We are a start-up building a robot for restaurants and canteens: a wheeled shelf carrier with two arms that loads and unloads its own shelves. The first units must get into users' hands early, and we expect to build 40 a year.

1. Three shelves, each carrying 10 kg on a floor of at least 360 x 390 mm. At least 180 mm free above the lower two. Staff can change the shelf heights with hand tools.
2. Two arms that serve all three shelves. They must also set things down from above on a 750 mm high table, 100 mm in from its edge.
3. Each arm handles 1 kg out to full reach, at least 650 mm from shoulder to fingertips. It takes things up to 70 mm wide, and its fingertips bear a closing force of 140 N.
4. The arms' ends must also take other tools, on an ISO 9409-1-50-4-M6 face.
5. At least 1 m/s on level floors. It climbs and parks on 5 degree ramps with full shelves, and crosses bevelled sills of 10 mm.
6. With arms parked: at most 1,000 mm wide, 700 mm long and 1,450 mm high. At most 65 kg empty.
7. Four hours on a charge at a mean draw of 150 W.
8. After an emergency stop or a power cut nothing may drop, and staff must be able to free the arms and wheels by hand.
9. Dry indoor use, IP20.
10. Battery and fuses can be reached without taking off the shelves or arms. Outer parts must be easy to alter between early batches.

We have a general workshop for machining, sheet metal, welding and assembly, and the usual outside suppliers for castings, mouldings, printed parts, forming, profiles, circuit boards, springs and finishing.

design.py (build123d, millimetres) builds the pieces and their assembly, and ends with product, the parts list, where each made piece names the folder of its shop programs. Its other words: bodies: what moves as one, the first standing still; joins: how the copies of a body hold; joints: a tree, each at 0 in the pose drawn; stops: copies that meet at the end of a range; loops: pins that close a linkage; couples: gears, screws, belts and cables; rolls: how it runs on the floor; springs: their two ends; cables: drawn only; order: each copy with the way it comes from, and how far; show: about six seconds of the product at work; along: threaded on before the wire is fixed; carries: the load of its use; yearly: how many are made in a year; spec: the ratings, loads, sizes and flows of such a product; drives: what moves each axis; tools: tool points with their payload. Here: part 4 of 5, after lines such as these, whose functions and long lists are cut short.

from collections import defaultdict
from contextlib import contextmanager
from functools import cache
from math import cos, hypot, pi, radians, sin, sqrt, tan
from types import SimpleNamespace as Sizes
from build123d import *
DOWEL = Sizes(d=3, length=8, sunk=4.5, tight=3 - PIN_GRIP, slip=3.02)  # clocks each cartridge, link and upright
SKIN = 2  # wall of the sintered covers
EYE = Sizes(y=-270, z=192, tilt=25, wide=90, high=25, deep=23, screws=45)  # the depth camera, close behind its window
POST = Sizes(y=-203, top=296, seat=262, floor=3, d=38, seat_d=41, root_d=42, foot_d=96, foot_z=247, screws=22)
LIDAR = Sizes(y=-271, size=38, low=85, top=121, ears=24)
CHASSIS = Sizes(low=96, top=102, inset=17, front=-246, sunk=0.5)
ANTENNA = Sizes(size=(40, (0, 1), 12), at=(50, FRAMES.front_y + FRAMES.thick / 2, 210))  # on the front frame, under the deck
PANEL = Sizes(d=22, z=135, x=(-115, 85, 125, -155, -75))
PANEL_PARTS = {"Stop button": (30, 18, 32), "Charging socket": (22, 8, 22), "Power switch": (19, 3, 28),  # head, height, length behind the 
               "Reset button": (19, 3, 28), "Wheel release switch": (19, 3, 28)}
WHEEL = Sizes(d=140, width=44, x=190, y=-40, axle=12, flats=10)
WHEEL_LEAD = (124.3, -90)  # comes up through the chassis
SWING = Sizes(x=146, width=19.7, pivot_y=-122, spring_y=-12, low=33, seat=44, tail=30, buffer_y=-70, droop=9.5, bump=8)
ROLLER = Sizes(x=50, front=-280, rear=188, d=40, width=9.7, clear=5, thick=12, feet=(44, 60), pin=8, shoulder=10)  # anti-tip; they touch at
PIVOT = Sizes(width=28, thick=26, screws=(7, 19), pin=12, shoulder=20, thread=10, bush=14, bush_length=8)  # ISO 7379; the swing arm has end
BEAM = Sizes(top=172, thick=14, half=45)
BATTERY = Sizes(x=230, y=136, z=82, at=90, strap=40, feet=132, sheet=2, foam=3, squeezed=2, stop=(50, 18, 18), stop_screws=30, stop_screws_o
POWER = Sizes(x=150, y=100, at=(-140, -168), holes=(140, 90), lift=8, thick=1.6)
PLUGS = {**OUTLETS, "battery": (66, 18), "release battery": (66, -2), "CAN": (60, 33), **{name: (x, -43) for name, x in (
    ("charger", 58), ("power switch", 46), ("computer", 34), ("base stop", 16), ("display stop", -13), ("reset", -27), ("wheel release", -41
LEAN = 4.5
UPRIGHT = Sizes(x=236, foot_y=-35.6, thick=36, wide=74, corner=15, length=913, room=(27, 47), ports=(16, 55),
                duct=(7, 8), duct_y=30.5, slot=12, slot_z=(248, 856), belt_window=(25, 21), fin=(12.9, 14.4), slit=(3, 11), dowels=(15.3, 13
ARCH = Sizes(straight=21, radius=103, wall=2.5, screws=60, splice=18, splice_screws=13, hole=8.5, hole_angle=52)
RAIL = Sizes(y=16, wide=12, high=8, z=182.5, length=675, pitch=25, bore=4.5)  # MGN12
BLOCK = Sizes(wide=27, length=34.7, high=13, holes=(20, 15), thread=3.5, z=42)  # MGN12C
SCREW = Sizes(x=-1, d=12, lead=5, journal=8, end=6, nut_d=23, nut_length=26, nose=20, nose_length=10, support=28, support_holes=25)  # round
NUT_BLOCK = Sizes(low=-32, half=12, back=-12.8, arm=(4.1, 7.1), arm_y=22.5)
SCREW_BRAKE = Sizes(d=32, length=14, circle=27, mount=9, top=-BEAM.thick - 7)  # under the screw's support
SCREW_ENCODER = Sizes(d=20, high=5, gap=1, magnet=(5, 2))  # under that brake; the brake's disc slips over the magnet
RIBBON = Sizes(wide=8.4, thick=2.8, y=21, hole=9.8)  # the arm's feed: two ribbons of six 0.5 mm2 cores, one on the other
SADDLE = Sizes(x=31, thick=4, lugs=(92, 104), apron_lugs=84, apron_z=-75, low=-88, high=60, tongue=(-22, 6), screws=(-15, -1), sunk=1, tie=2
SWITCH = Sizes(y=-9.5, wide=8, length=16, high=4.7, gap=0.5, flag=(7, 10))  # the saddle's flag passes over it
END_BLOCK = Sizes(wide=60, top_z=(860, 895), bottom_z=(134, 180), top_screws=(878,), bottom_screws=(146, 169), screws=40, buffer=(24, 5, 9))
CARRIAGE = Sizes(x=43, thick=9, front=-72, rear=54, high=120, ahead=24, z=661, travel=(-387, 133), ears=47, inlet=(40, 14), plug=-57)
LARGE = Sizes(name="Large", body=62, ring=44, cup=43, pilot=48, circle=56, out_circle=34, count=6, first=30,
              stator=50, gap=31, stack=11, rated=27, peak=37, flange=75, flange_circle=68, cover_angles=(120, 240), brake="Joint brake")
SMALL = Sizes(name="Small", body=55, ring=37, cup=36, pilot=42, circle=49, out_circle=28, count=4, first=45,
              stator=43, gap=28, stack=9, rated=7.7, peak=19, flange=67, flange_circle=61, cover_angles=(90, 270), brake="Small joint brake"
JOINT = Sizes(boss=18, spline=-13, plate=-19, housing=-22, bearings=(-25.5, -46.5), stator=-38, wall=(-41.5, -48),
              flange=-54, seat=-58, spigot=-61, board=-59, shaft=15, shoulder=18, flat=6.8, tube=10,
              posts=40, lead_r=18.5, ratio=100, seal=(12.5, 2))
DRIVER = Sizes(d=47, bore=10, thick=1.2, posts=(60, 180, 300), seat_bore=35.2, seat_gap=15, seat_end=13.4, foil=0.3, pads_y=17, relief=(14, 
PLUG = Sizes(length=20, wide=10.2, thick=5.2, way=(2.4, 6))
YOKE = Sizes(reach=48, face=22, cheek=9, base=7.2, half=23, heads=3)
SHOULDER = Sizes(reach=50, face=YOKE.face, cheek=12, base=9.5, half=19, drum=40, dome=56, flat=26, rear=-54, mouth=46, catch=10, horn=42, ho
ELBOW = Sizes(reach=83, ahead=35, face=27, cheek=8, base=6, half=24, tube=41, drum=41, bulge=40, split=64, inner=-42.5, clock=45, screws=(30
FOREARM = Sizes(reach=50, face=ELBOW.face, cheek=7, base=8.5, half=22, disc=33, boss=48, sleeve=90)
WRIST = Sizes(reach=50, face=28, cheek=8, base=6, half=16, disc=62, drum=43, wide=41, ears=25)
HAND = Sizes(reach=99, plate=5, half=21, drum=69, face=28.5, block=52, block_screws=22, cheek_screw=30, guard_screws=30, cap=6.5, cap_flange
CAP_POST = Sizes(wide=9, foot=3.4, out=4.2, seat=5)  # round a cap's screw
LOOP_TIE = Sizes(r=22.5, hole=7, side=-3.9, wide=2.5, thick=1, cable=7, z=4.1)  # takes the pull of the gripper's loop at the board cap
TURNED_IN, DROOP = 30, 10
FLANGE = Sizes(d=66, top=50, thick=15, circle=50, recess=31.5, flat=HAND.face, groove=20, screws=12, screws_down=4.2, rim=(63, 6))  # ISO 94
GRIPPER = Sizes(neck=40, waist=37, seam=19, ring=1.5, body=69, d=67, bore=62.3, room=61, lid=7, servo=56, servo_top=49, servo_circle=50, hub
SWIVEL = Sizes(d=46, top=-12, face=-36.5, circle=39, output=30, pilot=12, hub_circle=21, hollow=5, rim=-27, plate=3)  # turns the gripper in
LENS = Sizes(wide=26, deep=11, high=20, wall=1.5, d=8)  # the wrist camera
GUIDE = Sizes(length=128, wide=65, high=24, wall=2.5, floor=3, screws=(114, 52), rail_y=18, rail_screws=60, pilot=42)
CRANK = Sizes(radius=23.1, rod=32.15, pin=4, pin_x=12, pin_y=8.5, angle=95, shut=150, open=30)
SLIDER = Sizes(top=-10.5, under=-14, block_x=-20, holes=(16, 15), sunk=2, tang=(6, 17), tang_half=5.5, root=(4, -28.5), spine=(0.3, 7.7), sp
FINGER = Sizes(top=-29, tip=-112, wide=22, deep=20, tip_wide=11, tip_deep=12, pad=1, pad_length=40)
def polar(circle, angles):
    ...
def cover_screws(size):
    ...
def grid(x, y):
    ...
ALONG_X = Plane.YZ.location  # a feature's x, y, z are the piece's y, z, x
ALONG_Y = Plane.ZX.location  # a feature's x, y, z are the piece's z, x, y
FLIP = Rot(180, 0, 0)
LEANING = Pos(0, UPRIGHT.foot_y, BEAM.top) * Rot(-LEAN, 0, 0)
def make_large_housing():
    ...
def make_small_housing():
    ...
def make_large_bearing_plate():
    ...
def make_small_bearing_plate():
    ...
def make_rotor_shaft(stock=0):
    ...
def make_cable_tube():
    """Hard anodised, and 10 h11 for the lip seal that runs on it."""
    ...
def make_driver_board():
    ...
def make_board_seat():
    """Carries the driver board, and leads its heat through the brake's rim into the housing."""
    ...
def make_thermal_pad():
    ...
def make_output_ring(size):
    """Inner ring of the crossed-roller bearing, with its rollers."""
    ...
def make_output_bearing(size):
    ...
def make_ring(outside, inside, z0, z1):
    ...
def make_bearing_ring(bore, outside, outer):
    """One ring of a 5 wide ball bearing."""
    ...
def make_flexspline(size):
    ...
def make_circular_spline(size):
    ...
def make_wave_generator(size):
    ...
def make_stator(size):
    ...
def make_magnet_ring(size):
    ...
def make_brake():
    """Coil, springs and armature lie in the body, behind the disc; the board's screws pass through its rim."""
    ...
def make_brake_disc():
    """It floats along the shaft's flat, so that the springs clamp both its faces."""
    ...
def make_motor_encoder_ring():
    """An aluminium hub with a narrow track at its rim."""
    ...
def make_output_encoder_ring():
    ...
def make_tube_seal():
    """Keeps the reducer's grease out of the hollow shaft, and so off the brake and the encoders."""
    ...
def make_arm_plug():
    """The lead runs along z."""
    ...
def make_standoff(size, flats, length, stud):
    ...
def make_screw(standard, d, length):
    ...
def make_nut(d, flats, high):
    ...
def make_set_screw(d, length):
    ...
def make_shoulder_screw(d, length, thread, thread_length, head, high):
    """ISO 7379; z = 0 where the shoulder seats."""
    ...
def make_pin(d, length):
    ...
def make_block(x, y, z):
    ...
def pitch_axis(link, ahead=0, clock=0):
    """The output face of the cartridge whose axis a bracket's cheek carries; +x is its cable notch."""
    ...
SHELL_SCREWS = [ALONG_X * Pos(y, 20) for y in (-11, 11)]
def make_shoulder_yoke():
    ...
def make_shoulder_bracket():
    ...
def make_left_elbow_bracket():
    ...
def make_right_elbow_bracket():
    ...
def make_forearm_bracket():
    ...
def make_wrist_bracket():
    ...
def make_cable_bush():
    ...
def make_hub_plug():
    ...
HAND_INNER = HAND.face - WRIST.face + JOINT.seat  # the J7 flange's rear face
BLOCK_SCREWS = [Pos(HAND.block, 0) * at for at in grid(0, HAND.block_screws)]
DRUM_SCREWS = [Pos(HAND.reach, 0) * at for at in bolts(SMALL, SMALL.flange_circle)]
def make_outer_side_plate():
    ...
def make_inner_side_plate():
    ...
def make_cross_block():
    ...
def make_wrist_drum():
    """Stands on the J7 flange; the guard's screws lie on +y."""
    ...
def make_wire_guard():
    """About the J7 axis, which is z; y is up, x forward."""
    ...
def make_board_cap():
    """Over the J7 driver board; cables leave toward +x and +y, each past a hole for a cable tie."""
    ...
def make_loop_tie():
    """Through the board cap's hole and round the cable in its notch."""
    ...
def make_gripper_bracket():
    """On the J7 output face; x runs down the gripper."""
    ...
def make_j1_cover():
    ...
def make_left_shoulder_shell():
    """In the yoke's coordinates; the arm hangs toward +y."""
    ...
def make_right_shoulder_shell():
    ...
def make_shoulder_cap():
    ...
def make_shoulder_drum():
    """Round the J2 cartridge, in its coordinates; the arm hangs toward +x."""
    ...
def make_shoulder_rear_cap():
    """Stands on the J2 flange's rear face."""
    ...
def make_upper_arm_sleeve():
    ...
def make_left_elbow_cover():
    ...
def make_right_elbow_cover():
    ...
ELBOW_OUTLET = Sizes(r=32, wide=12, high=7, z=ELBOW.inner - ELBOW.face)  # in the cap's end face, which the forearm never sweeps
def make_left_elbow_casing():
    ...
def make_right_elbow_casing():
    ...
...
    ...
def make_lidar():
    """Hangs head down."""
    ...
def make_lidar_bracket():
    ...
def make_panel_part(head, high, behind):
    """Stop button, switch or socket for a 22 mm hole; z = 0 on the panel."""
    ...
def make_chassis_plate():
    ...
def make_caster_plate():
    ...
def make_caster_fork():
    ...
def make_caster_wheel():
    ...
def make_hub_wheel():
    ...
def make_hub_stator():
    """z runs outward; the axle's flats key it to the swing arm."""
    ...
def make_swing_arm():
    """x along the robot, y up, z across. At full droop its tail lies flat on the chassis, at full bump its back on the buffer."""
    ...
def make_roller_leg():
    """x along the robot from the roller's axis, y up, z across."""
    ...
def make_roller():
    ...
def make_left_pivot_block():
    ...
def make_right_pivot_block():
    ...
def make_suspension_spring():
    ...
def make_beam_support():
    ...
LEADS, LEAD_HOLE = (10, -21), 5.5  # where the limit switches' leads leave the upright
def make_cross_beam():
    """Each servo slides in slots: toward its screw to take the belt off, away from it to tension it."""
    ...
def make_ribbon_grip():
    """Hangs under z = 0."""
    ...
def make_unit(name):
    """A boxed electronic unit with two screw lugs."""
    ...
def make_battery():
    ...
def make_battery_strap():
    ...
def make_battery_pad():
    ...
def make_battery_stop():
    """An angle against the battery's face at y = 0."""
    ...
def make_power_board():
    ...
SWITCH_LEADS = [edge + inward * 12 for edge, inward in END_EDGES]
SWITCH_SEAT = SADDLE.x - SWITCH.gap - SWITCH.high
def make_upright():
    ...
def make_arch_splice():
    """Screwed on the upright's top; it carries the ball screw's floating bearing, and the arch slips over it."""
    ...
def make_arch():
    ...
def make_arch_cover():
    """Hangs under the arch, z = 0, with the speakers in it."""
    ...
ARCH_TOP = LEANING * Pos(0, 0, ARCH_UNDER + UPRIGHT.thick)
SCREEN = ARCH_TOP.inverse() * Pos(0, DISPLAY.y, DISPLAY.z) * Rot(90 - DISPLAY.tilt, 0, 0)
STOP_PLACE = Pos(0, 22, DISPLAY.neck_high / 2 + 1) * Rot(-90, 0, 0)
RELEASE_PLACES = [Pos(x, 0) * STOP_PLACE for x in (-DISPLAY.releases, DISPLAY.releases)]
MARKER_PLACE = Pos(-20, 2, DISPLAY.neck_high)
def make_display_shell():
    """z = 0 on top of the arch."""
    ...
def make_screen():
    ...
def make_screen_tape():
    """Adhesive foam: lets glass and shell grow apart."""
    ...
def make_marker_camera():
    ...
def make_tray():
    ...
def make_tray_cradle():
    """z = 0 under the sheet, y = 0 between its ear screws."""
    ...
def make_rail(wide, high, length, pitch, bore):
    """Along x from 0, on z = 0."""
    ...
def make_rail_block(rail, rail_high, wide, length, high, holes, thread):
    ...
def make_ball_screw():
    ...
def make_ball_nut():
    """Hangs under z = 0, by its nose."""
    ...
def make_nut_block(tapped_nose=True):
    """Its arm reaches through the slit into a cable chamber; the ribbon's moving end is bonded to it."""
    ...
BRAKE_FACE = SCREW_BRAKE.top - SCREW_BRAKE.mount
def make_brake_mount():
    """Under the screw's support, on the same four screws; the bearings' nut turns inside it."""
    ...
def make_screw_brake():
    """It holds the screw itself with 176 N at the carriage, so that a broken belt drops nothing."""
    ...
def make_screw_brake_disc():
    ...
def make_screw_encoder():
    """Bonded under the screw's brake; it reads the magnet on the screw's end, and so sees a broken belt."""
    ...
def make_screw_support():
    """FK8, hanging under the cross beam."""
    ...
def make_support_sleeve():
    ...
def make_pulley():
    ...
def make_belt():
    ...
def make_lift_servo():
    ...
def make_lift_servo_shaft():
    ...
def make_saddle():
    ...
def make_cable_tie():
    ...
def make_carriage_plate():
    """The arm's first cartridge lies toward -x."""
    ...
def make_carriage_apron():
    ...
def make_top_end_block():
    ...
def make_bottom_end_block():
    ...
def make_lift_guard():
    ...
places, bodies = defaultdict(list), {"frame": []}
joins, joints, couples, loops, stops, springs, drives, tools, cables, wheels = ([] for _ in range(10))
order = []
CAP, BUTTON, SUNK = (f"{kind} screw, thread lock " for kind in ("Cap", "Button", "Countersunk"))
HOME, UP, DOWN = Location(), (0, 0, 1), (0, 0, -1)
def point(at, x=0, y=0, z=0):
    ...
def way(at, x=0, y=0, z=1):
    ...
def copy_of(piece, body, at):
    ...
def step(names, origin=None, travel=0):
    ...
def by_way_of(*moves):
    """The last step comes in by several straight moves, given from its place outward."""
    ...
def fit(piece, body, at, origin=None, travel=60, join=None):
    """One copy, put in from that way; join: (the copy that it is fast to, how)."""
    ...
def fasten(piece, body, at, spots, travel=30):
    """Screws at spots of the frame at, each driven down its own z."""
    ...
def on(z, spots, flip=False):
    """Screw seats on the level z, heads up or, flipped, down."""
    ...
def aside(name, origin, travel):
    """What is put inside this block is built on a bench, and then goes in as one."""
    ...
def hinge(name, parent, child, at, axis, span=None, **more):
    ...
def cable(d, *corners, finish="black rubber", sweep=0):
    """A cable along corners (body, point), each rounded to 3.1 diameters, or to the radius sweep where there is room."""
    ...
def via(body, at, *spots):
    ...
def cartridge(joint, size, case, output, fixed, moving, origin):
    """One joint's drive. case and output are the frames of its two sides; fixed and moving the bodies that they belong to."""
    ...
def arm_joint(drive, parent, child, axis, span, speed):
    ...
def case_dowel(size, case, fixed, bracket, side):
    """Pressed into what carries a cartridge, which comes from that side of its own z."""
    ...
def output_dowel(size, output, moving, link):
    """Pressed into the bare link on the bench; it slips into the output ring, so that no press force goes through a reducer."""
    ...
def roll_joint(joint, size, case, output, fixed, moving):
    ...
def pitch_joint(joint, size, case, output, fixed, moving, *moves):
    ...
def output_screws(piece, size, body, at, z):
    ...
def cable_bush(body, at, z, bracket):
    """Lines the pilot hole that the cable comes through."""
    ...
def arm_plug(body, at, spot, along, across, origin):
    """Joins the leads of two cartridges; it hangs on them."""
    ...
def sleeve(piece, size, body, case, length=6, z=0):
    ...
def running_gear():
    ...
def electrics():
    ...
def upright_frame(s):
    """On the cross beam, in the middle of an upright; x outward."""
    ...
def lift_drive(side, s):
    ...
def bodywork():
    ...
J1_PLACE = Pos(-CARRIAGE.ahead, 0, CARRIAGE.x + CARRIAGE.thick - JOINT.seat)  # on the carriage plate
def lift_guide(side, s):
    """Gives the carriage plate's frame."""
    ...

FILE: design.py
def arm(side, s, plate):
    """From the carriage plate to the tool flange. Gives the frames of its links."""
    carriage, shoulder, upper, elbow, forearm, wrist, hand, nose, _ = (f"{side} {link}" for link in LINKS)
    handed, beyond = side.title(), FLIP * Pos(0, 0, -JOINT.seat)
    outer = Vector(s * cos(radians(TURNED_IN)), -sin(radians(TURNED_IN)), 0)
    ahead = Vector(-s * sin(radians(TURNED_IN)), -cos(radians(TURNED_IN)), 0) * cos(radians(DROOP)) + Vector(DOWN) * sin(radians(DROOP))
    frame = lambda origin, x, z: Plane(origin, x_dir=x, z_dir=z).location
    j1 = plate * J1_PLACE
    yoke = frame(j1.position, (0, -1, 0), (s, 0, 0))
    bracket = frame(Vector(point(yoke, z=YOKE.reach)) - Vector(0, 0, SHOULDER.reach), (0, -1, 0), UP)
    j2, j3 = bracket * pitch_axis(SHOULDER), bracket * beyond
    knee = frame(j3.position, outer, DOWN)
    j4 = knee * pitch_axis(ELBOW, s * ELBOW.ahead, s * ELBOW.clock)
    fore = frame((knee * Pos(0, s * ELBOW.ahead, ELBOW.reach)).position + ahead * FOREARM.reach, outer, -ahead)
    j5 = fore * beyond
    j6 = j5 * pitch_axis(WRIST)
    link = j6 * Rot(0, 0, 180)
    j7 = link * Pos(HAND.reach, 0, HAND.face - WRIST.face)
    hub = frame(j7.position, DOWN, outer)
    flange = frame((hub * Pos(FLANGE.top + FLANGE.thick, 0, -HAND.face)).position, outer, UP)
    pitch = [round(v, 5) for v in ahead.cross(Vector(UP)).normalized()]
    lateral, inward = way(j4), way(j4, z=-1)

    arm_joint(roll_joint(f"{side} J1", LARGE, j1, yoke, carriage, shoulder), carriage, shoulder, (-1, 0, 0), (-60, 170), 120)
    arm_plug(carriage, plate, (CARRIAGE.plug, -6 * s, BEHIND_PLATE), (0, 1, 0), (1, 0, 0), way(plate, -1, 0, 0))
    fit("J1 cover", carriage, j1, way(j1), 80)
    fasten(CAP + "M3x12", carriage, j1, on(JOINT.seat + 5, polar(2 * CARRIAGE.ears, (45, 135, 225, 315))), 60)
    with aside(f"{side} yoke", way(yoke), 60):
        part = fit("Shoulder yoke", shoulder, yoke)
        for output in (yoke, yoke * pitch_axis(YOKE)):
            output_dowel(LARGE, output, shoulder, part)
    output_screws(CAP + "M4x10", LARGE, shoulder, yoke, YOKE.heads)
    arm_plug(shoulder, yoke, (OVER_CHEEK, 0, 21.6), UP, (0, 1, 0), way(yoke, 1, 0, 0))
    shell = fit(f"{handed} shoulder shell", shoulder, yoke, way(yoke), 100)
    fasten(CAP + "M3x10", shoulder, yoke, on(YOKE.face + YOKE.cheek + 2.5, SHELL_SCREWS))
    cable_bush(shoulder, yoke * pitch_axis(YOKE), YOKE.cheek, part)

    with aside(upper, (0, 1, 0), 120):
        part = fit("Shoulder bracket", upper, bracket)
        case_dowel(LARGE, j3, upper, part, 1)
        case_dowel(LARGE, j2, upper, part, -1)
        third = roll_joint(f"{side} J3", LARGE, j3, knee, upper, elbow)
        drive = pitch_joint(f"{side} J2", LARGE, j2, yoke * pitch_axis(YOKE), upper, shoulder)
        arm_plug(upper, j2, (beside(LARGE), 0, -31), UP, (0, 1, 0), way(j2))
        sleeve("Shoulder drum", LARGE, upper, j2, 8, SHOULDER.cheek)
    arm_joint(drive, shoulder, upper, (0, -s, 0), (-10, 100), 120)
    output_screws(CAP + "M4x16", LARGE, shoulder, yoke * pitch_axis(YOKE), YOKE.cheek)
    fit("Shoulder cap", shoulder, yoke * ALONG_X * Pos(0, YOKE.reach, SHOULDER.dome), (0, -1, 0), 30, (shell, "snap"))
    rear = j2 * Pos(0, 0, JOINT.seat) * FLIP
    fit("Shoulder rear cap", upper, rear, way(rear), 40)
    fasten(CAP + "M3x8", upper, rear, on(CAP_POST.seat, cover_screws(LARGE)))
    arm_joint(third, upper, elbow, (0, 0, s), (TURNED_IN - 90, TURNED_IN + 90), 150)
    sleeve("Upper arm sleeve", LARGE, upper, j3)

    with aside(elbow, DOWN, 60):
        part = fit(f"{handed} elbow bracket", elbow, knee)
        output_dowel(LARGE, knee, elbow, part)
        case_dowel(LARGE, j4, elbow, part, -1)
        fit(f"{handed} elbow cover", elbow, knee, UP, 90)
        fasten(CAP + "M3x8", elbow, knee, on(-3, polar(LARGE.flange_circle + 1, ELBOW.screws), flip=True))
        cable_bush(elbow, knee, ELBOW.base, part)
    output_screws(CAP + "M4x12", LARGE, elbow, knee, ELBOW.base)
    arm_plug(elbow, knee, (0, 0, 30), UP, (0, 1, 0), DOWN)
    drive = pitch_joint(f"{side} J4", LARGE, j4, fore * pitch_axis(FOREARM), elbow, forearm, Vector(inward) * 58, Vector(DOWN) * 100)
    arm_joint(drive, elbow, forearm, pitch, (DROOP - 90, DROOP + 40), 150)
    fit(f"{handed} elbow casing", elbow, knee, lateral, 90)
    fasten(CAP + "M3x8", elbow, j4, on(JOINT.flange + ELBOW.cheek + 3, cover_screws(LARGE)), 70)
    arm_plug(elbow, j4, (0, -s * 10, OVER_J4), Y, X, inward)
    fit(f"{handed} elbow cap", elbow, knee)
    by_way_of(Vector(inward) * 26, Vector(DOWN) * 120)
    fasten(CAP + "M3x8", elbow, j4, on(JOINT.seat - CAP_POST.seat, cover_screws(LARGE), flip=True))

    with aside(f"{side} forearm bracket", lateral, 90):
        part = fit("Forearm bracket", forearm, fore)
        output_dowel(LARGE, fore * pitch_axis(FOREARM), forearm, part)
        case_dowel(SMALL, j5, forearm, part, 1)
    output_screws(CAP + "M4x12", LARGE, forearm, fore * pitch_axis(FOREARM), FOREARM.cheek)
    fit("Hub plug", forearm, j4 * Pos(0, 0, FOREARM.cheek + 4), lateral, 20, (part, "glue"))
    arm_joint(roll_joint(f"{side} J5", SMALL, j5, j5, forearm, wrist), forearm, wrist, way(j5), (-90, 90), 180)
    sleeve("Forearm sleeve", SMALL, forearm, j5)

    with aside(f"{side} wrist bracket", way(j5), 60):
        part = fit("Wrist bracket", wrist, j5)
        output_dowel(SMALL, j5, wrist, part)
        case_dowel(SMALL, j6, wrist, part, -1)
    cable_bush(wrist, j5, WRIST.base, part)
    output_screws(CAP + "M4x12", SMALL, wrist, j5, WRIST.base)
    fit("Wrist shell", wrist, j5, way(j5), 110)
    fasten(CAP + "M3x8", wrist, j5, on(WRIST.base + 3, polar(2 * WRIST.ears, (90, 270))), 90)
    arm_joint(pitch_joint(f"{side} J6", SMALL, j6, link, wrist, hand), wrist, hand, pitch, (-45, 45), 180)
    arm_plug(wrist, j6, (beside(SMALL), 0, 2 - WRIST.face), UP, (0, 1, 0), lateral)
    rear = j6 * Pos(0, 0, JOINT.seat) * FLIP
    fit("Wrist cap", wrist, rear, inward, 30)
    fasten(BUTTON + "M3x8", wrist, rear, on(CAP_POST.seat, cover_screws(SMALL)))

    with aside(f"{side} outer side plate", lateral, 60):
        output_dowel(SMALL, link, hand, fit("Outer side plate", hand, link))
    output_screws(CAP + "M4x12", SMALL, hand, link, HAND.plate)
    fit("Wrist cheek", hand, link, lateral, 30)
    fasten(BUTTON + "M3x12", hand, link, on(WRIST.wide - WRIST.face - 2, [Pos(HAND.cheek_screw, 0)]))
    fit("Cross block", hand, link, inward, 80)
    fasten(BUTTON + "M4x12", hand, link, on(HAND.plate, BLOCK_SCREWS))
    with aside(f"{side} wrist drum", inward, 80):
        case_dowel(SMALL, j7, hand, fit("Wrist drum", hand, j7 * Rot(0, 0, 180 if s > 0 else 0)), -1)
    fasten(SUNK + "M3x12", hand, link, on(HAND.plate, DRUM_SCREWS))
    arm_joint(cartridge(f"{side} J7", SMALL, j7, hub, hand, nose, inward), hand, nose, pitch, (-40, 140), 180)
    fit("Inner side plate", hand, link, inward)
    fasten(BUTTON + "M4x12", hand, link, on(HAND_INNER - 4, BLOCK_SCREWS, flip=True))
    rear = link * Pos(HAND.reach, 0, HAND_INNER - 4) * FLIP * Rot(0, 0, 180 if s > 0 else 90)
    cap = fit("Board cap", hand, rear, inward, 30)
    tie = fit("Loop tie", hand, rear * Rot(0, 0, 90 if s > 0 else 0), join=(cap, "tie"))
    order[-1] = {"put": [tie], "in_place": "tied"}
    fasten(CAP + "M3x16", hand, link, on(HAND_INNER - 4 - HAND.cap_flange, DRUM_SCREWS, flip=True))
    by_way_of(Vector(inward) * 24, Vector(ahead.X, ahead.Y, 0) * 200)
    up = 1 if way(link, 0, 1, 0)[2] > 0 else -1
    arm_plug(hand, link, (HAND.plug[0], up * HAND.plug[1], -44), UP, (1, 0, 0), way(link, 0, up, 0))
    guard = j7 * Pos(0, 0, (WRIST.face - HAND.face + JOINT.flange) / 2) * (FLIP if s > 0 else HOME)
    fit("Wire guard", hand, guard, way(guard, 0, 1, 0), 40)
    fasten(BUTTON + "M3x12", hand, guard, on(41, [ALONG_Y * at for at in grid(HAND.guard_screws, 0)]))

    with aside(f"{side} gripper bracket", lateral, 60):
        part = fit("Gripper bracket", nose, hub)
        output_dowel(SMALL, hub, nose, part)
    output_screws(CAP + "M4x12", SMALL, nose, hub, 7)
    fit("Hub plug", nose, hub * Pos(0, 0, 11.5), lateral, 20, (part, "glue"))
    fit("Tool flange", nose, flange, DOWN, 20)
    fasten(BUTTON + "M4x20", nose, hub * Pos(FLANGE.top + FLANGE.screws_down, 0), on(11.5, grid(0, FLANGE.screws)))
    fit("Flange dowel", nose, flange * Pos(-FLANGE.circle / 2, 0, -2.5), DOWN, 30)
    fit("Gripper neck", nose, flange, DOWN)
    fasten(CAP + "M6x12", nose, flange, on(-4, polar(FLANGE.circle, (45, 135, 225, 315)), flip=True), 50)
    return Sizes(j1=j1, yoke=yoke, bracket=bracket, j2=j2, j3=j3, knee=knee, j4=j4, fore=fore, j5=j5, j6=j6, link=link, j7=j7, hub=hub, flange=flange, up=up)


def jaw_place(angle):
    """How far a gripping face stands from the middle at that crank angle."""
    x, y = CRANK.radius * cos(radians(angle)), CRANK.radius * sin(radians(angle))
    return x + sqrt(CRANK.rod ** 2 - (y - CRANK.pin_y) ** 2) - CRANK.pin_x


def gripper(side, s, flange):
    nose, body, crank = f"{side} flange", f"{side} gripper", f"{side} crank"
    guide = Pos(flange.position) * Pos(0, 0, -GRIPPER.neck - GRIPPER.ring - GRIPPER.body)
    turned, jaw_x, floor_z = guide * Rot(0, 0, CRANK.angle), jaw_place(CRANK.angle), -GUIDE.high
    pin = Vector(CRANK.radius * cos(radians(CRANK.angle)), CRANK.radius * sin(radians(CRANK.angle)))
    with aside(f"{side} swivel", DOWN, 60):
        output = guide * Pos(0, 0, GRIPPER.neck + GRIPPER.ring + GRIPPER.body)
        fit("Swivel mount", nose, flange)
        swivel = [copy_of("Swivel servo", nose, flange), copy_of("Swivel servo output", body, output)]
        step(swivel, UP, 40)
        fasten(SUNK + "M3x8", nose, flange, on(SWIVEL.face - SWIVEL.plate, SWIVEL_SCREWS, flip=True))
        fit("Trim ring", body, guide, DOWN, 30)
        fasten(SUNK + "M3x8", body, output, on(-GRIPPER.neck - SWIVEL.plate, LID_SCREWS, flip=True))
    fasten(BUTTON + "M3x8", nose, flange, on(FLANGE.d / 2 - 0.3, NECK_SCREWS), 15)
    hinge(f"{side} swivel", nose, body, flange * Pos(0, 0, SWIVEL.face), UP, (-90, 90))
    drives.append({"joint": f"{side} swivel", "by": swivel, "rated": 1, "peak": 2.5, "speed": 180})
    with aside(body, DOWN, 60):
        case = fit("Gripper body", body, guide)
        motor = [copy_of("Gripper servo", body, guide), copy_of("Gripper servo output", crank, turned)]
        step(motor, UP, 100)
        for piece, x in (("Grommet", -s), ("Tool lead", s)):
            port = Plane(point(guide, x * GRIPPER.d / 2, 0, GRIPPER.ports), x_dir=DOWN, z_dir=(x, 0, 0)).location
            fit(piece, body, port, way(port), 30, (case, "snap"))
        housing_copy = fit("Jaw guide", body, guide, DOWN)
        fasten(SUNK + "M3x12", body, guide, on(-3, polar(GRIPPER.servo_circle, (45, 135, 225, 315)), flip=True), 40)
        disc = fit("Crank", crank, turned, DOWN, 40)
        fasten(SUNK + "M3x16", crank, turned, on(-7, polar(GRIPPER.hub_circle, (60, 180, 300)), flip=True), 40)
        for at in grid(2 * CRANK.radius, 0):
            fit("Rod pin", crank, turned * at * Pos(0, 0, -10), DOWN, 30, (disc, "press"))
        with aside(f"{side} jaws", DOWN, 50):
            fit("Guide floor", body, guide * Pos(0, 0, floor_z - GUIDE.floor))
            for k, half in ((1, guide), (2, guide * Rot(0, 0, 180))):
                jaw, rod_body, slider = f"{side} jaw {k}", f"{side} rod {k}", half * Pos(jaw_x, 0)
                step([copy_of("Jaw rail", body, half * Pos(-40, GUIDE.rail_y, floor_z)), copy_of("Jaw rail block", jaw, slider * Pos(SLIDER.block_x, GUIDE.rail_y, floor_z))], UP, 30)
                fasten(CAP + "M3x6", body, half * Pos(0, GUIDE.rail_y), on(floor_z + 3, grid(GUIDE.rail_screws, 0)))
                part = fit("Jaw slider", jaw, slider, UP)
                fasten(BUTTON + "M3x4", jaw, slider, on(SLIDER.top - SLIDER.sunk, SLIDER_SCREWS))  # an MGN9H block is tapped only 3 deep
                end = slider * Pos(CRANK.pin_x, CRANK.pin_y, SLIDER.top - 3)
                fit("Rod pin", jaw, end, UP, 20, (part, "press"))
                start = Vector(point(half, pin.X, pin.Y, SLIDER.top + 0.2))
                along = Plane(start, x_dir=Vector(end.position.X, end.position.Y, start.Z) - start, z_dir=UP).location
                fit("Jaw rod", rod_body, along, UP, 20)
                hinge(rod_body, crank, rod_body, along, UP)
                joints.append({"name": jaw, "type": "slide", "on": body, "moves": jaw, "at": point(slider, SLIDER.block_x, GUIDE.rail_y, floor_z + 5), "axis": way(half, 1, 0, 0)})
                loops.append({"between": [rod_body, jaw], "at": point(end, z=4.5), "axis": list(UP)})
        fasten(CAP + "M3x10", body, guide, on(floor_z - GUIDE.floor, grid(*GUIDE.screws), flip=True))
        for k, half in ((1, guide), (2, guide * Rot(0, 0, 180))):
            jaw, slider = f"{side} jaw {k}", half * Pos(jaw_x, 0)
            finger = fit("Finger", jaw, slider, DOWN, 40)
            fasten(BUTTON + "M4x12", jaw, slider, on(SLIDER.tang[1] + 3, [ALONG_X * Pos(0, SLIDER.screw)]))
            fit("Finger pad", jaw, slider * Pos(0, 0, FINGER.tip + FINGER.pad_length / 2 + 1) * Rot(0, 90, 0), DOWN, 50, (finger, "glue"))
        if s > 0:
            fit("Rear hoop", body, guide, (0, 1, 0), 30, (housing_copy, "glue"))
        eye = guide * Rot(0, 0, 0 if s > 0 else 180)
        holder = fit("Camera bar" if s > 0 else "Camera pod", body, eye, (0, -s, 0), 30, (housing_copy, "glue"))
        fit("Wrist camera", body, eye, DOWN, 30, (holder, "glue"))
    fasten(BUTTON + "M3x8", body, guide, on(GRIPPER.d / 2, BODY_SCREWS), 15)
    hinge(f"{side} grip", body, crank, guide * Pos(0, 0, 5), UP, (CRANK.open - CRANK.angle, CRANK.shut - CRANK.angle - 1))
    drives.append({"joint": f"{side} grip", "by": motor, "rated": 3, "peak": 7, "speed": 120, "brake": True})
    tools.append({"on": finger, "at": point(guide, z=FINGER.tip + 15), "payload_kg": 1})
    return guide


# ---- Cables
# Each cartridge has two leads soldered to its board before it is fitted, and a keyed plug joins each to its neighbour's outside the cable tube.
CORE, SIGNALS = 1.8, 1.6
ON_PAD, OVER_BOARD, OVER_RIM = JOINT.board - DRIVER.thick - CORE / 2, JOINT.board - 4.3, JOINT.board - 6
BEHIND_PLATE, OVER_CHEEK = CARRIAGE.x - PLUG.thick / 2 - 0.5, YOKE.face + YOKE.cheek + PLUG.thick / 2 + 0.1
OVER_J4 = ELBOW_OUTLET.z + SKIN + PLUG.thick / 2 + 0.1
X, Y = (1, 0, 0), (0, 1, 0)


def beside(size):
    """How far from a cartridge's axis a lead runs along its housing."""
    return size.body / 2 + 3.4


def abreast(body, at, across, *spots):
    """Corners of a lead whose cores lie side by side that way."""
    return [(body, Vector(point(at, *spot)), Vector(way(at, *across))) for spot in spots]


def lead(*corners):
    for d, finish, side in ((CORE, "red plastic", 1), (SIGNALS, "grey plastic", 0), (CORE, "black plastic", -1)):
        cable(d, *((body, spot + across * side * (CORE + SIGNALS) / 2) for body, spot, across in corners), finish=finish)


def pads(case, fixed, side):
    return abreast(fixed, case, X, (0, side * DRIVER.pads_y, ON_PAD))


def into_tube(case, fixed, moving):
    """From a board's pads into the cable tube."""
    return pads(case, fixed, 1) + abreast(fixed, case, X, (0, 0, OVER_BOARD)) + abreast(moving, case, X, (0, 0, -30))


def round_flange(size, case, fixed, side):
    """Through the notches of cheek and flange, to a board's pads."""
    return abreast(fixed, case, Y, (beside(size), 0, OVER_RIM), (16, 0, OVER_RIM)) + pads(case, fixed, side)


def arm_cables(side, s, at, plate, guide):
    carriage, shoulder, upper, elbow, forearm, wrist, hand, nose, tool = (f"{side} {link}" for link in LINKS)
    slot, low = -CARRIAGE.inlet[0], -CARRIAGE.inlet[1]
    lead(*abreast(carriage, plate, X, (CARRIAGE.plug, s * 4, BEHIND_PLATE), (CARRIAGE.plug, -s * 25, BEHIND_PLATE)),
         *abreast(carriage, plate, UP, (slot - 1, -s * 25, BEHIND_PLATE)), *abreast(carriage, plate, X, (slot, s * (low + 3), BEHIND_PLATE)),
         *abreast(carriage, plate, Y, (slot, s * low, CARRIAGE.x + 4)), *pads(at.j1, carriage, -s))
    lead(*into_tube(at.j1, carriage, shoulder), *abreast(shoulder, at.yoke, Y, (0, 0, 5.8), (OVER_CHEEK, 0, 5.8), (OVER_CHEEK, 0, YOKE.reach)), *into_tube(at.j2, upper, shoulder)[::-1])
    lead(*round_flange(LARGE, at.j2, upper, -1)[::-1], *abreast(upper, at.j2, Y, (beside(LARGE), 0, -41), (beside(LARGE), 0, -9)), *pads(at.j3, upper, -1))
    lead(*into_tube(at.j3, upper, elbow), *abreast(elbow, at.knee, Y, (0, 0, 10), (0, 0, 44)), *abreast(elbow, at.j4, Y, (beside(LARGE), 0, -ELBOW.face)), *round_flange(LARGE, at.j4, elbow, -s))
    # The elbow: a sleeved loop on the inner side. Its forearm end lies flat and bonded on the bracket, clear of the casing at every angle.
    y, z, under = -s * ELBOW_OUTLET.r, ELBOW_OUTLET.z, -1 if way(at.fore, 0, 1, 0)[2] > 0 else 1
    lead(*pads(at.j4, elbow, s), *abreast(elbow, at.j4, X, (0, s * 7, OVER_J4), (0, y, OVER_J4), (0, y, z - 1)))
    rim = (-26, 28 * under, 11)
    cable(4.2, *via(elbow, at.j4, (0, y, z - 1), (0, y, z - 16), (-16, y - s * 32, z - 12)), *via(forearm, at.fore, (-42, 44 * under, 12), rim), sweep=16)
    lead(*abreast(forearm, at.fore, (1, under, 0), rim), *abreast(forearm, at.fore, (1, 2 * under, 0), (-14, 19 * under, 9.8)), *pads(at.j5, forearm, -under))
    lead(*into_tube(at.j5, forearm, wrist), *abreast(wrist, at.j5, X, (0, 0, 13)), *abreast(wrist, at.j5, UP, (0, 15, 13.5), (20, 15, 13.5)),
         *abreast(wrist, at.j6, Y, (beside(SMALL), 0, 20 - WRIST.face)), *round_flange(SMALL, at.j6, wrist, s))
    # The wrist: signals in a sleeved loop below, the supply's two cores over the top, under the guard.
    up, level, (x, y) = at.up, HAND_INNER - 6.6, HAND.plug
    cable(5, *via(wrist, at.link, (-8, -21 * up, level), (-8, -66 * up, level)),
          *via(hand, at.link, (30, -66 * up, level + 6), (47, -30 * up, level - 3), (50, -1.4 * up, level - 3), (HAND.reach - 20, -1.4 * up, level)), sweep=28)
    for k, finish in enumerate(("red plastic", "black plastic")):
        cable(CORE, *via(wrist, at.link, (-7 - 2 * k, 16 * up, level), (-7 - 2 * k, (48 + 2 * k) * up, level), (20, (41 + 2 * k) * up, -48)),
              *via(hand, at.link, (53, (30 + 3 * k) * up, -12), (x - 1 + 2 * k, y * up, -26), (x - 1 + 2 * k, y * up, level - 2 * k), (x - 1 + 2 * k, 2.6 * up, level + 1 - 2 * k),
                   (HAND.reach - 18, 2.6 * up, level + 1 - 2 * k), (HAND.reach - 3 + 6 * k, DRIVER.pads_y * up, level + 3)), finish=finish)
    rim = GRIPPER.d / 2
    port = lambda out, z, ahead=0: (-s * (rim + out), -ahead, GRIPPER.ports + z)
    # The gripper's loop is long enough for J7 and the swivel at the ends of their ranges
    tied = HAND_INNER - 4 - LOOP_TIE.z
    bight = (port(80, 76, 50), port(80, 10, 60), port(16, 0)) if s > 0 else (port(40, 85, 85), port(5, 0, 80), port(30, 0))
    cable(LOOP_TIE.cable, *via(hand, at.link, (HAND.reach, -20 * up, tied), (HAND.reach, -57 * up, tied)), *via(tool, guide, *bight, port(-5, 0)), sweep=32)
    cable(2, *via(tool, guide, (s * (rim - 5), 0, GRIPPER.ports), (s * 16, 0, GRIPPER.ports), (s * 16, 0, GRIPPER.servo_top)))
    cable(2, *via(tool, guide, port(-5, 0), port(-17, 0), port(-17, -7)))
    cable(SIGNALS, *via(tool, guide, port(-5, 2), port(-rim, 2)), *via(nose, at.flange, (0, 0, SWIVEL.top + 5.5), (12, 0, SWIVEL.top + 5.5), (12, 0, SWIVEL.top)))
    cable(1.5, *via(tool, guide, (0, s * LENS_Y, LENS.high - GUIDE.high), (0, s * LENS_Y, GRIPPER.camera_lead), (0, -s * GRIPPER.servo / 2, GRIPPER.camera_lead)))


def fixed_run(*spots):
    return [("frame", list(spot)) for spot in spots]


def from_plug(name, z):
    """Rises from a plug on the power board to the height z."""
    x, y = (a + b for a, b in zip(POWER.at, PLUGS[name]))
    return fixed_run((x, y, CHASSIS.top + POWER.lift + POWER.thick + 3), (x, y, z))


def to_plug(name):
    """Over the relays, to a plug in the power board's front row."""
    return fixed_run((POWER.at[0] + PLUGS[name][0], -150, 158)) + from_plug(name, 158)[::-1]


def lane(x, z, start):
    """Forward, between a beam support and a wheel."""
    return fixed_run((x, start, z), (x, -92, z))


def under_beam(post, x, y, z):
    """Comes down through a hole in the cross beam, to the height z over the floor."""
    return via("frame", post, (x, y, 10), (x, y, (z - point(post, x, y)[2]) / cos(radians(LEAN))))


def lift_cables(side, s):
    post, carriage, drive = upright_frame(s), f"{side} carriage", CHASSIS.top + 15
    # The arm's feed runs taut up one chamber of the upright and hangs as a rolling loop in the other, walled off from the screw; each ribbon bends at 7 times its thickness.
    (deep, wide), z, (slot, high) = UPRIGHT.room, CARRIAGE.z, CARRIAGE.inlet
    over, foot, chamber = UPRIGHT.length + ARCH.splice + 12, 220 - CARRIAGE.travel[0] / 2, (wide / 2 + UPRIGHT.fin[1]) / 2
    wall, bonded, bridge = (RIBBON.thick - deep) / 2 + 0.2, NUT_BLOCK.arm[1] + RIBBON.thick / 2 + 0.2, SADDLE.x - RIBBON.thick / 2 - 0.3
    approach = [(-170, -96, 128), (70, -96, 128), (100, -108, 126), (UPRIGHT.x + SCREW.x, -108, 126)] if s > 0 else [(-UPRIGHT.x - SCREW.x, -112, 128), (-UPRIGHT.x - SCREW.x, -75, 114)]
    cable(RIBBON.thick, *from_plug(f"{side} arm", 128), *fixed_run(*approach), *under_beam(post, SCREW.x, -RIBBON.y, 126 if s > 0 else 114)[::-1],
          *via("frame", post, (SCREW.x, -RIBBON.y, over), (SCREW.x, RIBBON.y, over), (SCREW.x, RIBBON.y, UPRIGHT.length - 10), (wall, chamber, UPRIGHT.length - 60)),
          *via(carriage, post, (wall, chamber, foot), (bonded, chamber, foot), (bonded, chamber, z + high), (bonded, 0, z + high), (bridge, 0, z + high),
               (bridge, -s * slot, z + high), (BEHIND_PLATE, s * CARRIAGE.plug, z + high), (BEHIND_PLATE, s * CARRIAGE.plug, z + 4)), finish="grey plastic", sweep=11)
    to_drive = lambda k: fixed_run((s * (226 + 3 * k), 34, 116), (s * (202 + 5 * k), 42, 118), (s * (202 + 5 * k), 56, 118))
    for k, z in enumerate(SWITCH_LEADS):  # in the chamber of the feed's taut leg
        corner = (LEADS[0] - 0.9 + 1.8 * k, LEADS[1])
        cable(1.6, *via("frame", post, (SWITCH_SEAT, SWITCH.y, z), (8, SWITCH.y, z), (*corner, z - 4)), *under_beam(post, *corner, 116), *to_drive(k))
    cable(1.6, *via("frame", post, (SCREW.x - 12, 0, BRAKE_FACE - SCREW_BRAKE.length)), *under_beam(post, SCREW.x - 12, 0, 116)[1:], *to_drive(-2))
    cable(1.6, *via("frame", post, (SCREW.x - 8, 0, BRAKE_FACE - SCREW_BRAKE.length - SCREW_ENCODER.high)), *under_beam(post, SCREW.x - 8, 0, 116)[1:], *to_drive(-1))
    cable(4, *fixed_run((s * 174, 63, drive), (s * 128, 63, drive), (s * 128, 10, drive), (s * 105, -5, drive), (s * 105, -20, drive)))
    cable(4, *from_plug(f"{side} lift", 128), *fixed_run(*([(-126, -85, 123), (160, -85, 124)] if s > 0 else [(-158, -100, 128)]), (s * 159, 25, 124), (s * 186, 40, drive), (s * 186, 56, drive)))
    x, y = WHEEL_LEAD
    cable(3.5, *via(f"{side} swing arm", HOME, (s * (SWING.x - 10), WHEEL.y, WHEEL.d / 2), (s * x, WHEEL.y, WHEEL.d / 2)),
          *fixed_run((s * x, y, WHEEL.d / 2), (s * x, y, 113), *([(x, -117, 113)] if s > 0 else [(-100, -78, 113), (112, -78, 113), (112, -117, 113)])))


def base_cables():
    cable(7, *fixed_run((-70, BATTERY.at - BATTERY.y / 2, 145), (-70, -60, 145)), *from_plug("battery", 145)[::-1], finish="red plastic")
    cable(2.5, *from_plug("release battery", 158), *fixed_run((82, -170, 158), (82, -170, 148)))
    cable(4, *from_plug("computer", 166), *fixed_run((-52, -195, 166), (-52, -195, 152)))
    cable(4, *from_plug("CAN", 130), *fixed_run((-60, -135, 130)))
    cable(5, *from_plug("wheels", 134), *fixed_run((-104, -90, 134), (90, -90, 134), (150, -105, 146), (150, -135, 146), (150, -135, 128)))
    cable(3, *fixed_run((25, -40, 108), (50, -40, 108), (50, -72, 108), (131, -72, 108), (131, -117, 108)))
    stop, socket, switch, reset, release = (fixed_run(*(point(panel_place(x), z=-behind - more) for more in (0, 11))) for x, (_, _, behind) in zip(PANEL.x, PANEL_PARTS.values()))
    cable(2.5, *stop, *lane(-153, 146, 150), *to_plug("base stop"))
    cable(2.5, *reset, *lane(-158, 146, 130), *to_plug("reset"))
    cable(3, *release, *fixed_run((-100, 164, 115)), *lane(-163, 115, 160), *to_plug("wheel release"))
    cable(2.5, *switch, *lane(158, 146, 150), *fixed_run((100, -115, 158)), *to_plug("power switch"))
    cable(3.5, *socket, *fixed_run((110, 167, 116)), *lane(153, 116, 165), *fixed_run((90, -106, 158)), *to_plug("charger"))
    cable(2.5, *fixed_run((LIDAR.size / 2, LIDAR.y + 14, 114), (42, LIDAR.y + 14, 114), (42, -202, 114)))
    slack = lambda x, back, z: fixed_run((x, -92, z), (back, -92, z), (back, -190, z), (back, -190, 152))  # lets the deck rise to its catches
    cable(3.5, *via("frame", VIEW, (0, 0, -EYE.deep), (0, 0, -62)), *slack(0, 26, 168))
    cable(2.5, *fixed_run((0, POST.y, POST.seat), (0, POST.y, 215), (-20, -180, 175)), *slack(-20, -40, 172))
    cable(1.2, *fixed_run(ANTENNA.at), *slack(ANTENNA.at[0], 40, 176))


def down_the_frame(s, y, z):
    """From the middle of the arch through a duct of one upright; y: 1 for the rear duct."""
    top, y = UPRIGHT.length + ARCH.straight + ARCH.radius, y * (UPRIGHT.duct_y - 0.3)
    cut = ARCH.radius * (1 - tan(radians(15)))
    bend = [(UPRIGHT.x - cut, top), (UPRIGHT.x - ARCH.radius * (2 - sqrt(3)), top - ARCH.radius * (2 - sqrt(3))), (UPRIGHT.x, top - cut)]
    return via("frame", LEANING, (s * 42, y * 0.6, top), *((s * x, y, height) for x, height in bend)) + under_beam(LEANING, s * UPRIGHT.x, y, z)


def display_cables():
    middle = -UPRIGHT.thick / 2
    round_wheel = lambda s, x, z: down_the_frame(s, 1, z) + fixed_run((s * UPRIGHT.x, 19, z)) + lane(s * x, z, 19)
    cable(4, *via("frame", ARCH_TOP * SCREEN, (34, 15, -9), (34, 15, -30)), *via("frame", ARCH_TOP, (18, -3, 16), (3, -2, 10), (3, -2, middle)), *round_wheel(1, 163, 140),
          *fixed_run((45, -86, 146), (45, -102, 146)))
    cable(2.5, *via("frame", ARCH_TOP * MARKER_PLACE, (0, 0, -16), (0, 0, -27)), *via("frame", ARCH_TOP, (-4, 2, 11), (-4, 2, middle)), *round_wheel(-1, 153, 141),
          *fixed_run((-45, -86, 151), (-45, -102, 146)))
    cable(2.5, *via("frame", ARCH_TOP * STOP_PLACE, (0, 0, -32), (0, 0, -41)), *via("frame", ARCH_TOP, (-18, -19, 12), (-18, -4, 9), (-3, -4, 8), (-3, -4, middle)), *down_the_frame(-1, -1, 142),
          *fixed_run((-UPRIGHT.x, -100, 142)), *to_plug("display stop"))
    for s, at in zip((-1, 1), RELEASE_PLACES):
        cable(2, *via("frame", ARCH_TOP * at, (0, 0, -28), (0, 0, -36)), *via("frame", ARCH_TOP, (s * 28, -14, 9), (s * 1.5, 4, 9), (s * 1.5, 4, middle)), *round_wheel(-1, 163, 137 + s),
              *to_plug("arm releases"))
        cable(1.5, *via("frame", ARCH_TOP, (s * 15, 0, -42.5), (s * 2, 0, -42.5), (s * 2, 0, middle - 6)), *down_the_frame(1, -1, 142 + s),
              *fixed_run((UPRIGHT.x, -96, 142 + s), (30 + 2 * s, -94, 141 + s), (30 + 2 * s, -102, 141 + s)))


SIDES = (("left", 1), ("right", -1))
LINKS = ("carriage", "shoulder", "upper arm", "elbow", "forearm", "wrist", "hand", "flange", "gripper")
ALONG_UPRIGHT = way(LEANING)

running_gear()
electrics()
for side, s in SIDES:
    lift_drive(side, s)
bodywork()
for side, s in SIDES:
    plate = lift_guide(side, s)
    links = arm(side, s, plate)
    arm_cables(side, s, links, plate, gripper(side, s, links.flange))
    lift_cables(side, s)
base_cables()
display_cables()


def copies(piece, shape):
    return [place * shape for place in places[piece]]


if __name__ == "__main__":
    assembly = Compound(children=[
        *copies("Chassis plate", make_chassis_plate()),  # Chassis plate
        *copies("Caster plate", make_caster_plate()),  # Caster plate
        *copies("Caster fork", make_caster_fork()),  # Caster fork
        *copies("Caster wheel", make_caster_wheel()),  # Caster wheel
        *copies("Roller leg", make_roller_leg()),  # Roller leg
        *copies("Roller", make_roller()),  # Roller
        *copies("Left pivot block", make_left_pivot_block()),  # Left pivot block
        *copies("Swing arm", make_swing_arm()),  # Swing arm
        *copies("Pivot bush", make_ring(PIVOT.bush + 0.04, PIVOT.pin + 0.02, 0, PIVOT.bush_length)),  # Pivot bush
        *copies("Hub motor stator", make_hub_stator()),  # Hub motor stator
        *copies("Hub motor wheel", make_hub_wheel()),  # Hub motor wheel
        *copies("Axle nut, thread lock", make_nut(12, 18, 6)),  # Axle nut, thread lock
        *copies("Suspension spring", make_suspension_spring()),  # Suspension spring
        *copies("Suspension buffer", make_block(*END_BLOCK.buffer)),  # Suspension buffer
        *copies("Pivot screw, thread lock", make_shoulder_screw(PIVOT.pin, PIVOT.shoulder, PIVOT.thread, 16, 18, 9)),  # Pivot screw, thread lock
        *copies("Shoulder screw, thread lock", make_shoulder_screw(ROLLER.pin, ROLLER.shoulder, 6, 11, 13, 5.5)),  # Shoulder screw, thread lock
        *copies("Right pivot block", make_right_pivot_block()),  # Right pivot block
        *copies("Computer", make_unit("Computer")),  # Computer
        *copies("Wheel drive", make_unit("Wheel drive")),  # Wheel drive
        *copies("Lift drive", make_unit("Lift drive")),  # Lift drive
        *copies("Brake resistor", make_unit("Brake resistor")),  # Brake resistor
        *copies("Release battery", make_unit("Release battery")),  # Release battery
        *copies("Power board standoff", make_standoff(3, 5.5, POWER.lift, 4)),  # Power board standoff
        *copies("Power board", make_power_board()),  # Power board
        *copies("Battery stop", make_battery_stop()),  # Battery stop
        *copies("Battery", make_battery()),  # Battery
        *copies("Battery strap", make_battery_strap()),  # Battery strap
        *copies("Battery pad", make_battery_pad()),  # Battery pad
        *copies("Lidar bracket", make_lidar_bracket()),  # Lidar bracket
        *copies("Lidar", make_lidar()),  # Lidar

        *copies("Beam support", make_beam_support()),  # Beam support
        *copies("Cross beam", make_cross_beam()),  # Cross beam
        *copies("Cord grip", make_ring(LEAD_HOLE + 0.4, 3.6, -BEAM.thick, 0)),  # Cord grip
        *copies("Ribbon grip", make_ribbon_grip()),  # Ribbon grip
        *copies("Dowel", make_pin(DOWEL.d, DOWEL.length)),  # Dowel
        *copies("Screw support", make_screw_support()),  # Screw support
        *copies("Screw support bearings", make_support_sleeve()),  # Screw support bearings
        *copies("Ball screw", make_ball_screw()),  # Ball screw
        *copies("Ball nut", make_ball_nut()),  # Ball nut
        *copies("Nut block", make_nut_block()),  # Nut block
        *copies("Pulley", make_pulley()),  # Pulley
        *copies("Set screw, thread lock", make_set_screw(3, 4)),  # Set screw, thread lock
        *copies("Screw bearing inner ring", make_bearing_ring(8, 16, False)),  # Screw bearing inner ring
        *copies("Screw bearing outer ring", make_bearing_ring(8, 16, True)),  # Screw bearing outer ring
        *copies("Screw nut, thread lock", make_nut(8, 13, 4)),  # Screw nut, thread lock
        *copies("Brake mount", make_brake_mount()),  # Brake mount
        *copies("Screw brake", make_screw_brake()),  # Screw brake
        *copies("Screw brake disc", make_screw_brake_disc()),  # Screw brake disc
        *copies("Screw magnet", make_pin(*SCREW_ENCODER.magnet)),  # Screw magnet
        *copies("Screw encoder", make_screw_encoder()),  # Screw encoder
        *copies("Lift servo", make_lift_servo()),  # Lift servo
        *copies("Lift servo shaft", make_lift_servo_shaft()),  # Lift servo shaft
        *copies("Lift belt", make_belt()),  # Lift belt
        *copies("Upright", make_upright()),  # Upright
        *copies("Arch splice", make_arch_splice()),  # Arch splice
        *copies("Base shell", make_base_shell()),  # Base shell
        *copies("Shell block", make_shell_block()),  # Shell block
        *copies("Stop button", make_panel_part(*PANEL_PARTS["Stop button"])),  # Stop button
        *copies("Panel nut", make_ring(27, PANEL.d, 0, 4)),  # Panel nut
        *copies("Charging socket", make_panel_part(*PANEL_PARTS["Charging socket"])),  # Charging socket
        *copies("Power switch", make_panel_part(*PANEL_PARTS["Power switch"])),  # Power switch
        *copies("Reset button", make_panel_part(*PANEL_PARTS["Reset button"])),  # Reset button
        *copies("Wheel release switch", make_panel_part(*PANEL_PARTS["Wheel release switch"])),  # Wheel release switch
        *copies("Arm release button", make_panel_part(*PANEL_PARTS["Reset button"])),  # Arm release button
        *copies("Deck", make_deck()),  # Deck
        *copies("Camera window", make_camera_window()),  # Camera window
        *copies("Deck post", make_deck_post()),  # Deck post
        *copies("Deck lidar", make_deck_lidar()),  # Deck lidar
        *copies("Deck catch", make_deck_catch()),  # Deck catch
        *copies("Antenna", make_block(*ANTENNA.size)),  # Antenna
        *copies("Left collar", make_left_collar()),  # Left collar
        *copies("Right collar", make_right_collar()),  # Right collar
        *copies("Front deck frame", make_front_deck_frame()),  # Front deck frame
        *copies("Depth camera", make_depth_camera()),  # Depth camera
        *copies("Rear deck frame", make_rear_deck_frame()),  # Rear deck frame
        *copies("Left bumper", make_left_bumper()),  # Left bumper
        *copies("Right bumper", make_right_bumper()),  # Right bumper
        *copies("Arch", make_arch()),  # Arch
        *copies("Display shell", make_display_shell()),  # Display shell
        *copies("Marker camera", make_marker_camera()),  # Marker camera
        *copies("Screen tape", make_screen_tape()),  # Screen tape
        *copies("Touch screen", make_screen()),  # Touch screen
        *copies("Arch cover", make_arch_cover()),  # Arch cover
        *copies("Speaker", make_block(30, 26, (0, 7))),  # Speaker
        *copies("Tray cradle", make_tray_cradle()),  # Tray cradle
        *copies("Tray", make_tray()),  # Tray
        *copies("Lift rail", make_rail(RAIL.wide, RAIL.high, RAIL.length, RAIL.pitch, RAIL.bore)),  # Lift rail
        *copies("Lift rail block", make_rail_block(RAIL.wide, RAIL.high, BLOCK.wide, BLOCK.length, BLOCK.high, BLOCK.holes[::-1], BLOCK.thread)),  # Lift rail block
        *copies("Saddle", make_saddle()),  # Saddle
        *copies("Cable tie", make_cable_tie()),  # Cable tie
        *copies("Bottom end block", make_bottom_end_block()),  # Bottom end block
        *copies("Lift buffer", make_block(*END_BLOCK.buffer)),  # Lift buffer
        *copies("Limit switch", make_block(SWITCH.wide, SWITCH.length, (0, SWITCH.high))),  # Limit switch
        *copies("Top end block", make_top_end_block()),  # Top end block
        *copies("Lift guard", make_lift_guard()),  # Lift guard
        *copies("Guard washer", make_ring(10, 5.3, 0, 1)),  # Guard washer
        *copies("Carriage plate", make_carriage_plate()),  # Carriage plate
        *copies("Carriage apron", make_carriage_apron()),  # Carriage apron
        *copies("Large joint housing", make_large_housing()),  # Large joint housing
        *copies("Large motor stator", make_stator(LARGE)),  # Large motor stator
        *copies("Wave washer", make_ring(23.6, 19.5, 0, 0.6)),  # Wave washer
        *copies("Rotor shaft", make_rotor_shaft()),  # Rotor shaft
        *copies("Tube seal", make_tube_seal()),  # Tube seal
        *copies("Large motor rotor", make_magnet_ring(LARGE)),  # Large motor rotor
        *copies("Rotor bearing inner ring", make_bearing_ring(15, 24, False)),  # Rotor bearing inner ring
        *copies("Rotor bearing outer ring", make_bearing_ring(15, 24, True)),  # Rotor bearing outer ring
        *copies("Large bearing plate", make_large_bearing_plate()),  # Large bearing plate
        *copies("Large wave generator", make_wave_generator(LARGE)),  # Large wave generator
        *copies("Large flexspline", make_flexspline(LARGE)),  # Large flexspline
        *copies("Large circular spline", make_circular_spline(LARGE)),  # Large circular spline
        *copies("Large output bearing inner ring", make_output_ring(LARGE)),  # Large output bearing inner ring
        *copies("Large output bearing outer ring", make_output_bearing(LARGE)),  # Large output bearing outer ring
        *copies("Large output seal", make_ring(LARGE.ring + 4.1, LARGE.ring - 0.4, -2.5, -1)),  # Large output seal
        *copies("Joint brake", make_brake()),  # Joint brake
        *copies("Joint brake disc", make_brake_disc()),  # Joint brake disc
        *copies("Board seat", make_board_seat()),  # Board seat
        *copies("Thermal pad", make_thermal_pad()),  # Thermal pad
        *copies("Motor encoder ring", make_motor_encoder_ring()),  # Motor encoder ring
        *copies("Cable tube", make_cable_tube()),  # Cable tube
        *copies("Output encoder ring", make_output_encoder_ring()),  # Output encoder ring
        *copies("Driver board", make_driver_board()),  # Driver board
        *copies("Arm plug", make_arm_plug()),  # Arm plug
        *copies("J1 cover", make_j1_cover()),  # J1 cover
        *copies("Shoulder yoke", make_shoulder_yoke()),  # Shoulder yoke
        *copies("Left shoulder shell", make_left_shoulder_shell()),  # Left shoulder shell
        *copies("Cable bush", make_cable_bush()),  # Cable bush
        *copies("Shoulder bracket", make_shoulder_bracket()),  # Shoulder bracket
        *copies("Shoulder drum", make_shoulder_drum()),  # Shoulder drum
        *copies("Shoulder cap", make_shoulder_cap()),  # Shoulder cap
        *copies("Shoulder rear cap", make_shoulder_rear_cap()),  # Shoulder rear cap
        *copies("Upper arm sleeve", make_upper_arm_sleeve()),  # Upper arm sleeve
        *copies("Left elbow bracket", make_left_elbow_bracket()),  # Left elbow bracket
        *copies("Left elbow cover", make_left_elbow_cover()),  # Left elbow cover
        *copies("Left elbow casing", make_left_elbow_casing()),  # Left elbow casing
        *copies("Left elbow cap", make_left_elbow_cap()),  # Left elbow cap
        *copies("Forearm bracket", make_forearm_bracket()),  # Forearm bracket
        *copies("Hub plug", make_hub_plug()),  # Hub plug
        *copies("Small joint housing", make_small_housing()),  # Small joint housing
        *copies("Small motor stator", make_stator(SMALL)),  # Small motor stator
        *copies("Small motor rotor", make_magnet_ring(SMALL)),  # Small motor rotor
        *copies("Small bearing plate", make_small_bearing_plate()),  # Small bearing plate
        *copies("Small wave generator", make_wave_generator(SMALL)),  # Small wave generator
        *copies("Small flexspline", make_flexspline(SMALL)),  # Small flexspline
        *copies("Small circular spline", make_circular_spline(SMALL)),  # Small circular spline
        *copies("Small output bearing inner ring", make_output_ring(SMALL)),  # Small output bearing inner ring
        *copies("Small output bearing outer ring", make_output_bearing(SMALL)),  # Small output bearing outer ring
        *copies("Small output seal", make_ring(SMALL.ring + 4.1, SMALL.ring - 0.4, -2.5, -1)),  # Small output seal
        *copies("Small joint brake", make_brake()),  # Small joint brake
        *copies("Small joint brake disc", make_brake_disc()),  # Small joint brake disc
        *copies("Forearm sleeve", make_forearm_sleeve()),  # Forearm sleeve
        *copies("Wrist bracket", make_wrist_bracket()),  # Wrist bracket
        *copies("Wrist shell", make_wrist_shell()),  # Wrist shell
        *copies("Wrist cap", make_wrist_cap()),  # Wrist cap
        *copies("Outer side plate", make_outer_side_plate()),  # Outer side plate
        *copies("Wrist cheek", make_wrist_cheek()),  # Wrist cheek
        *copies("Cross block", make_cross_block()),  # Cross block
        *copies("Wrist drum", make_wrist_drum()),  # Wrist drum
        *copies("Inner side plate", make_inner_side_plate()),  # Inner side plate
        *copies("Board cap", make_board_cap()),  # Board cap
        *copies("Loop tie", make_loop_tie()),  # Loop tie
        *copies("Wire guard", make_wire_guard()),  # Wire guard
        *copies("Gripper bracket", make_gripper_bracket()),  # Gripper bracket
        *copies("Tool flange", make_tool_flange()),  # Tool flange
        *copies("Flange dowel", make_pin(6, 8)),  # Flange dowel
        *copies("Gripper neck", make_gripper_neck()),  # Gripper neck
        *copies("Swivel mount", make_swivel_mount()),  # Swivel mount
        *copies("Swivel servo", make_swivel_servo()),  # Swivel servo
        *copies("Swivel servo output", make_swivel_servo_output()),  # Swivel servo output
        *copies("Gripper body", make_gripper_body()),  # Gripper body
        *copies("Trim ring", make_trim_ring()),  # Trim ring
        *copies("Gripper servo", make_gripper_servo()),  # Gripper servo
        *copies("Gripper servo output", make_gripper_servo_output()),  # Gripper servo output
        *copies("Grommet", make_grommet()),  # Grommet
        *copies("Tool lead", make_tool_lead()),  # Tool lead
        *copies("Jaw guide", make_jaw_guide()),  # Jaw guide
        *copies("Crank", make_crank()),  # Crank
        *copies("Rod pin", make_pin(CRANK.pin, 6)),  # Rod pin
        *copies("Guide floor", make_guide_floor()),  # Guide floor
        *copies("Jaw rail", make_rail(9, 6.5, 80, 20, 3.5)),  # Jaw rail
        *copies("Jaw rail block", make_rail_block(9, 6.5, 20, 39.9, 10, SLIDER.holes, 3)),  # Jaw rail block
        *copies("Jaw slider", make_jaw_slider()),  # Jaw slider
        *copies("Jaw rod", make_jaw_rod()),  # Jaw rod
        *copies("Finger", make_finger()),  # Finger
        *copies("Finger pad", make_finger_pad()),  # Finger pad
        *copies("Camera bar", make_camera_bar()),  # Camera bar
        *copies("Camera pod", make_camera_pod()),  # Camera pod
        *copies("Wrist camera", make_wrist_camera()),  # Wrist camera
        *copies("Rear hoop", make_rear_hoop()),  # Rear hoop
        *copies("Right shoulder shell", make_right_shoulder_shell()),  # Right shoulder shell
        *copies("Right elbow bracket", make_right_elbow_bracket()),  # Right elbow bracket
        *copies("Right elbow cover", make_right_elbow_cover()),  # Right elbow cover
        *copies("Right elbow casing", make_right_elbow_casing()),  # Right elbow casing
        *copies("Right elbow cap", make_right_elbow_cap()),  # Right elbow cap
        *copies("Button screw, thread lock M3x12", make_screw("ISO7380", 3, 12)),  # Button screw, thread lock M3x12
        *copies("Button screw, thread lock M3x4", make_screw("ISO7380", 3, 4)),  # Button screw, thread lock M3x4
        *copies("Button screw, thread lock M3x8", make_screw("ISO7380", 3, 8)),  # Button screw, thread lock M3x8
        *copies("Button screw, thread lock M4x12", make_screw("ISO7380", 4, 12)),  # Button screw, thread lock M4x12
        *copies("Button screw, thread lock M4x20", make_screw("ISO7380", 4, 20)),  # Button screw, thread lock M4x20
        *copies("Cap screw, nylon patch lock M3x16", make_screw("ISO4762", 3, 16)),  # Cap screw, nylon patch lock M3x16
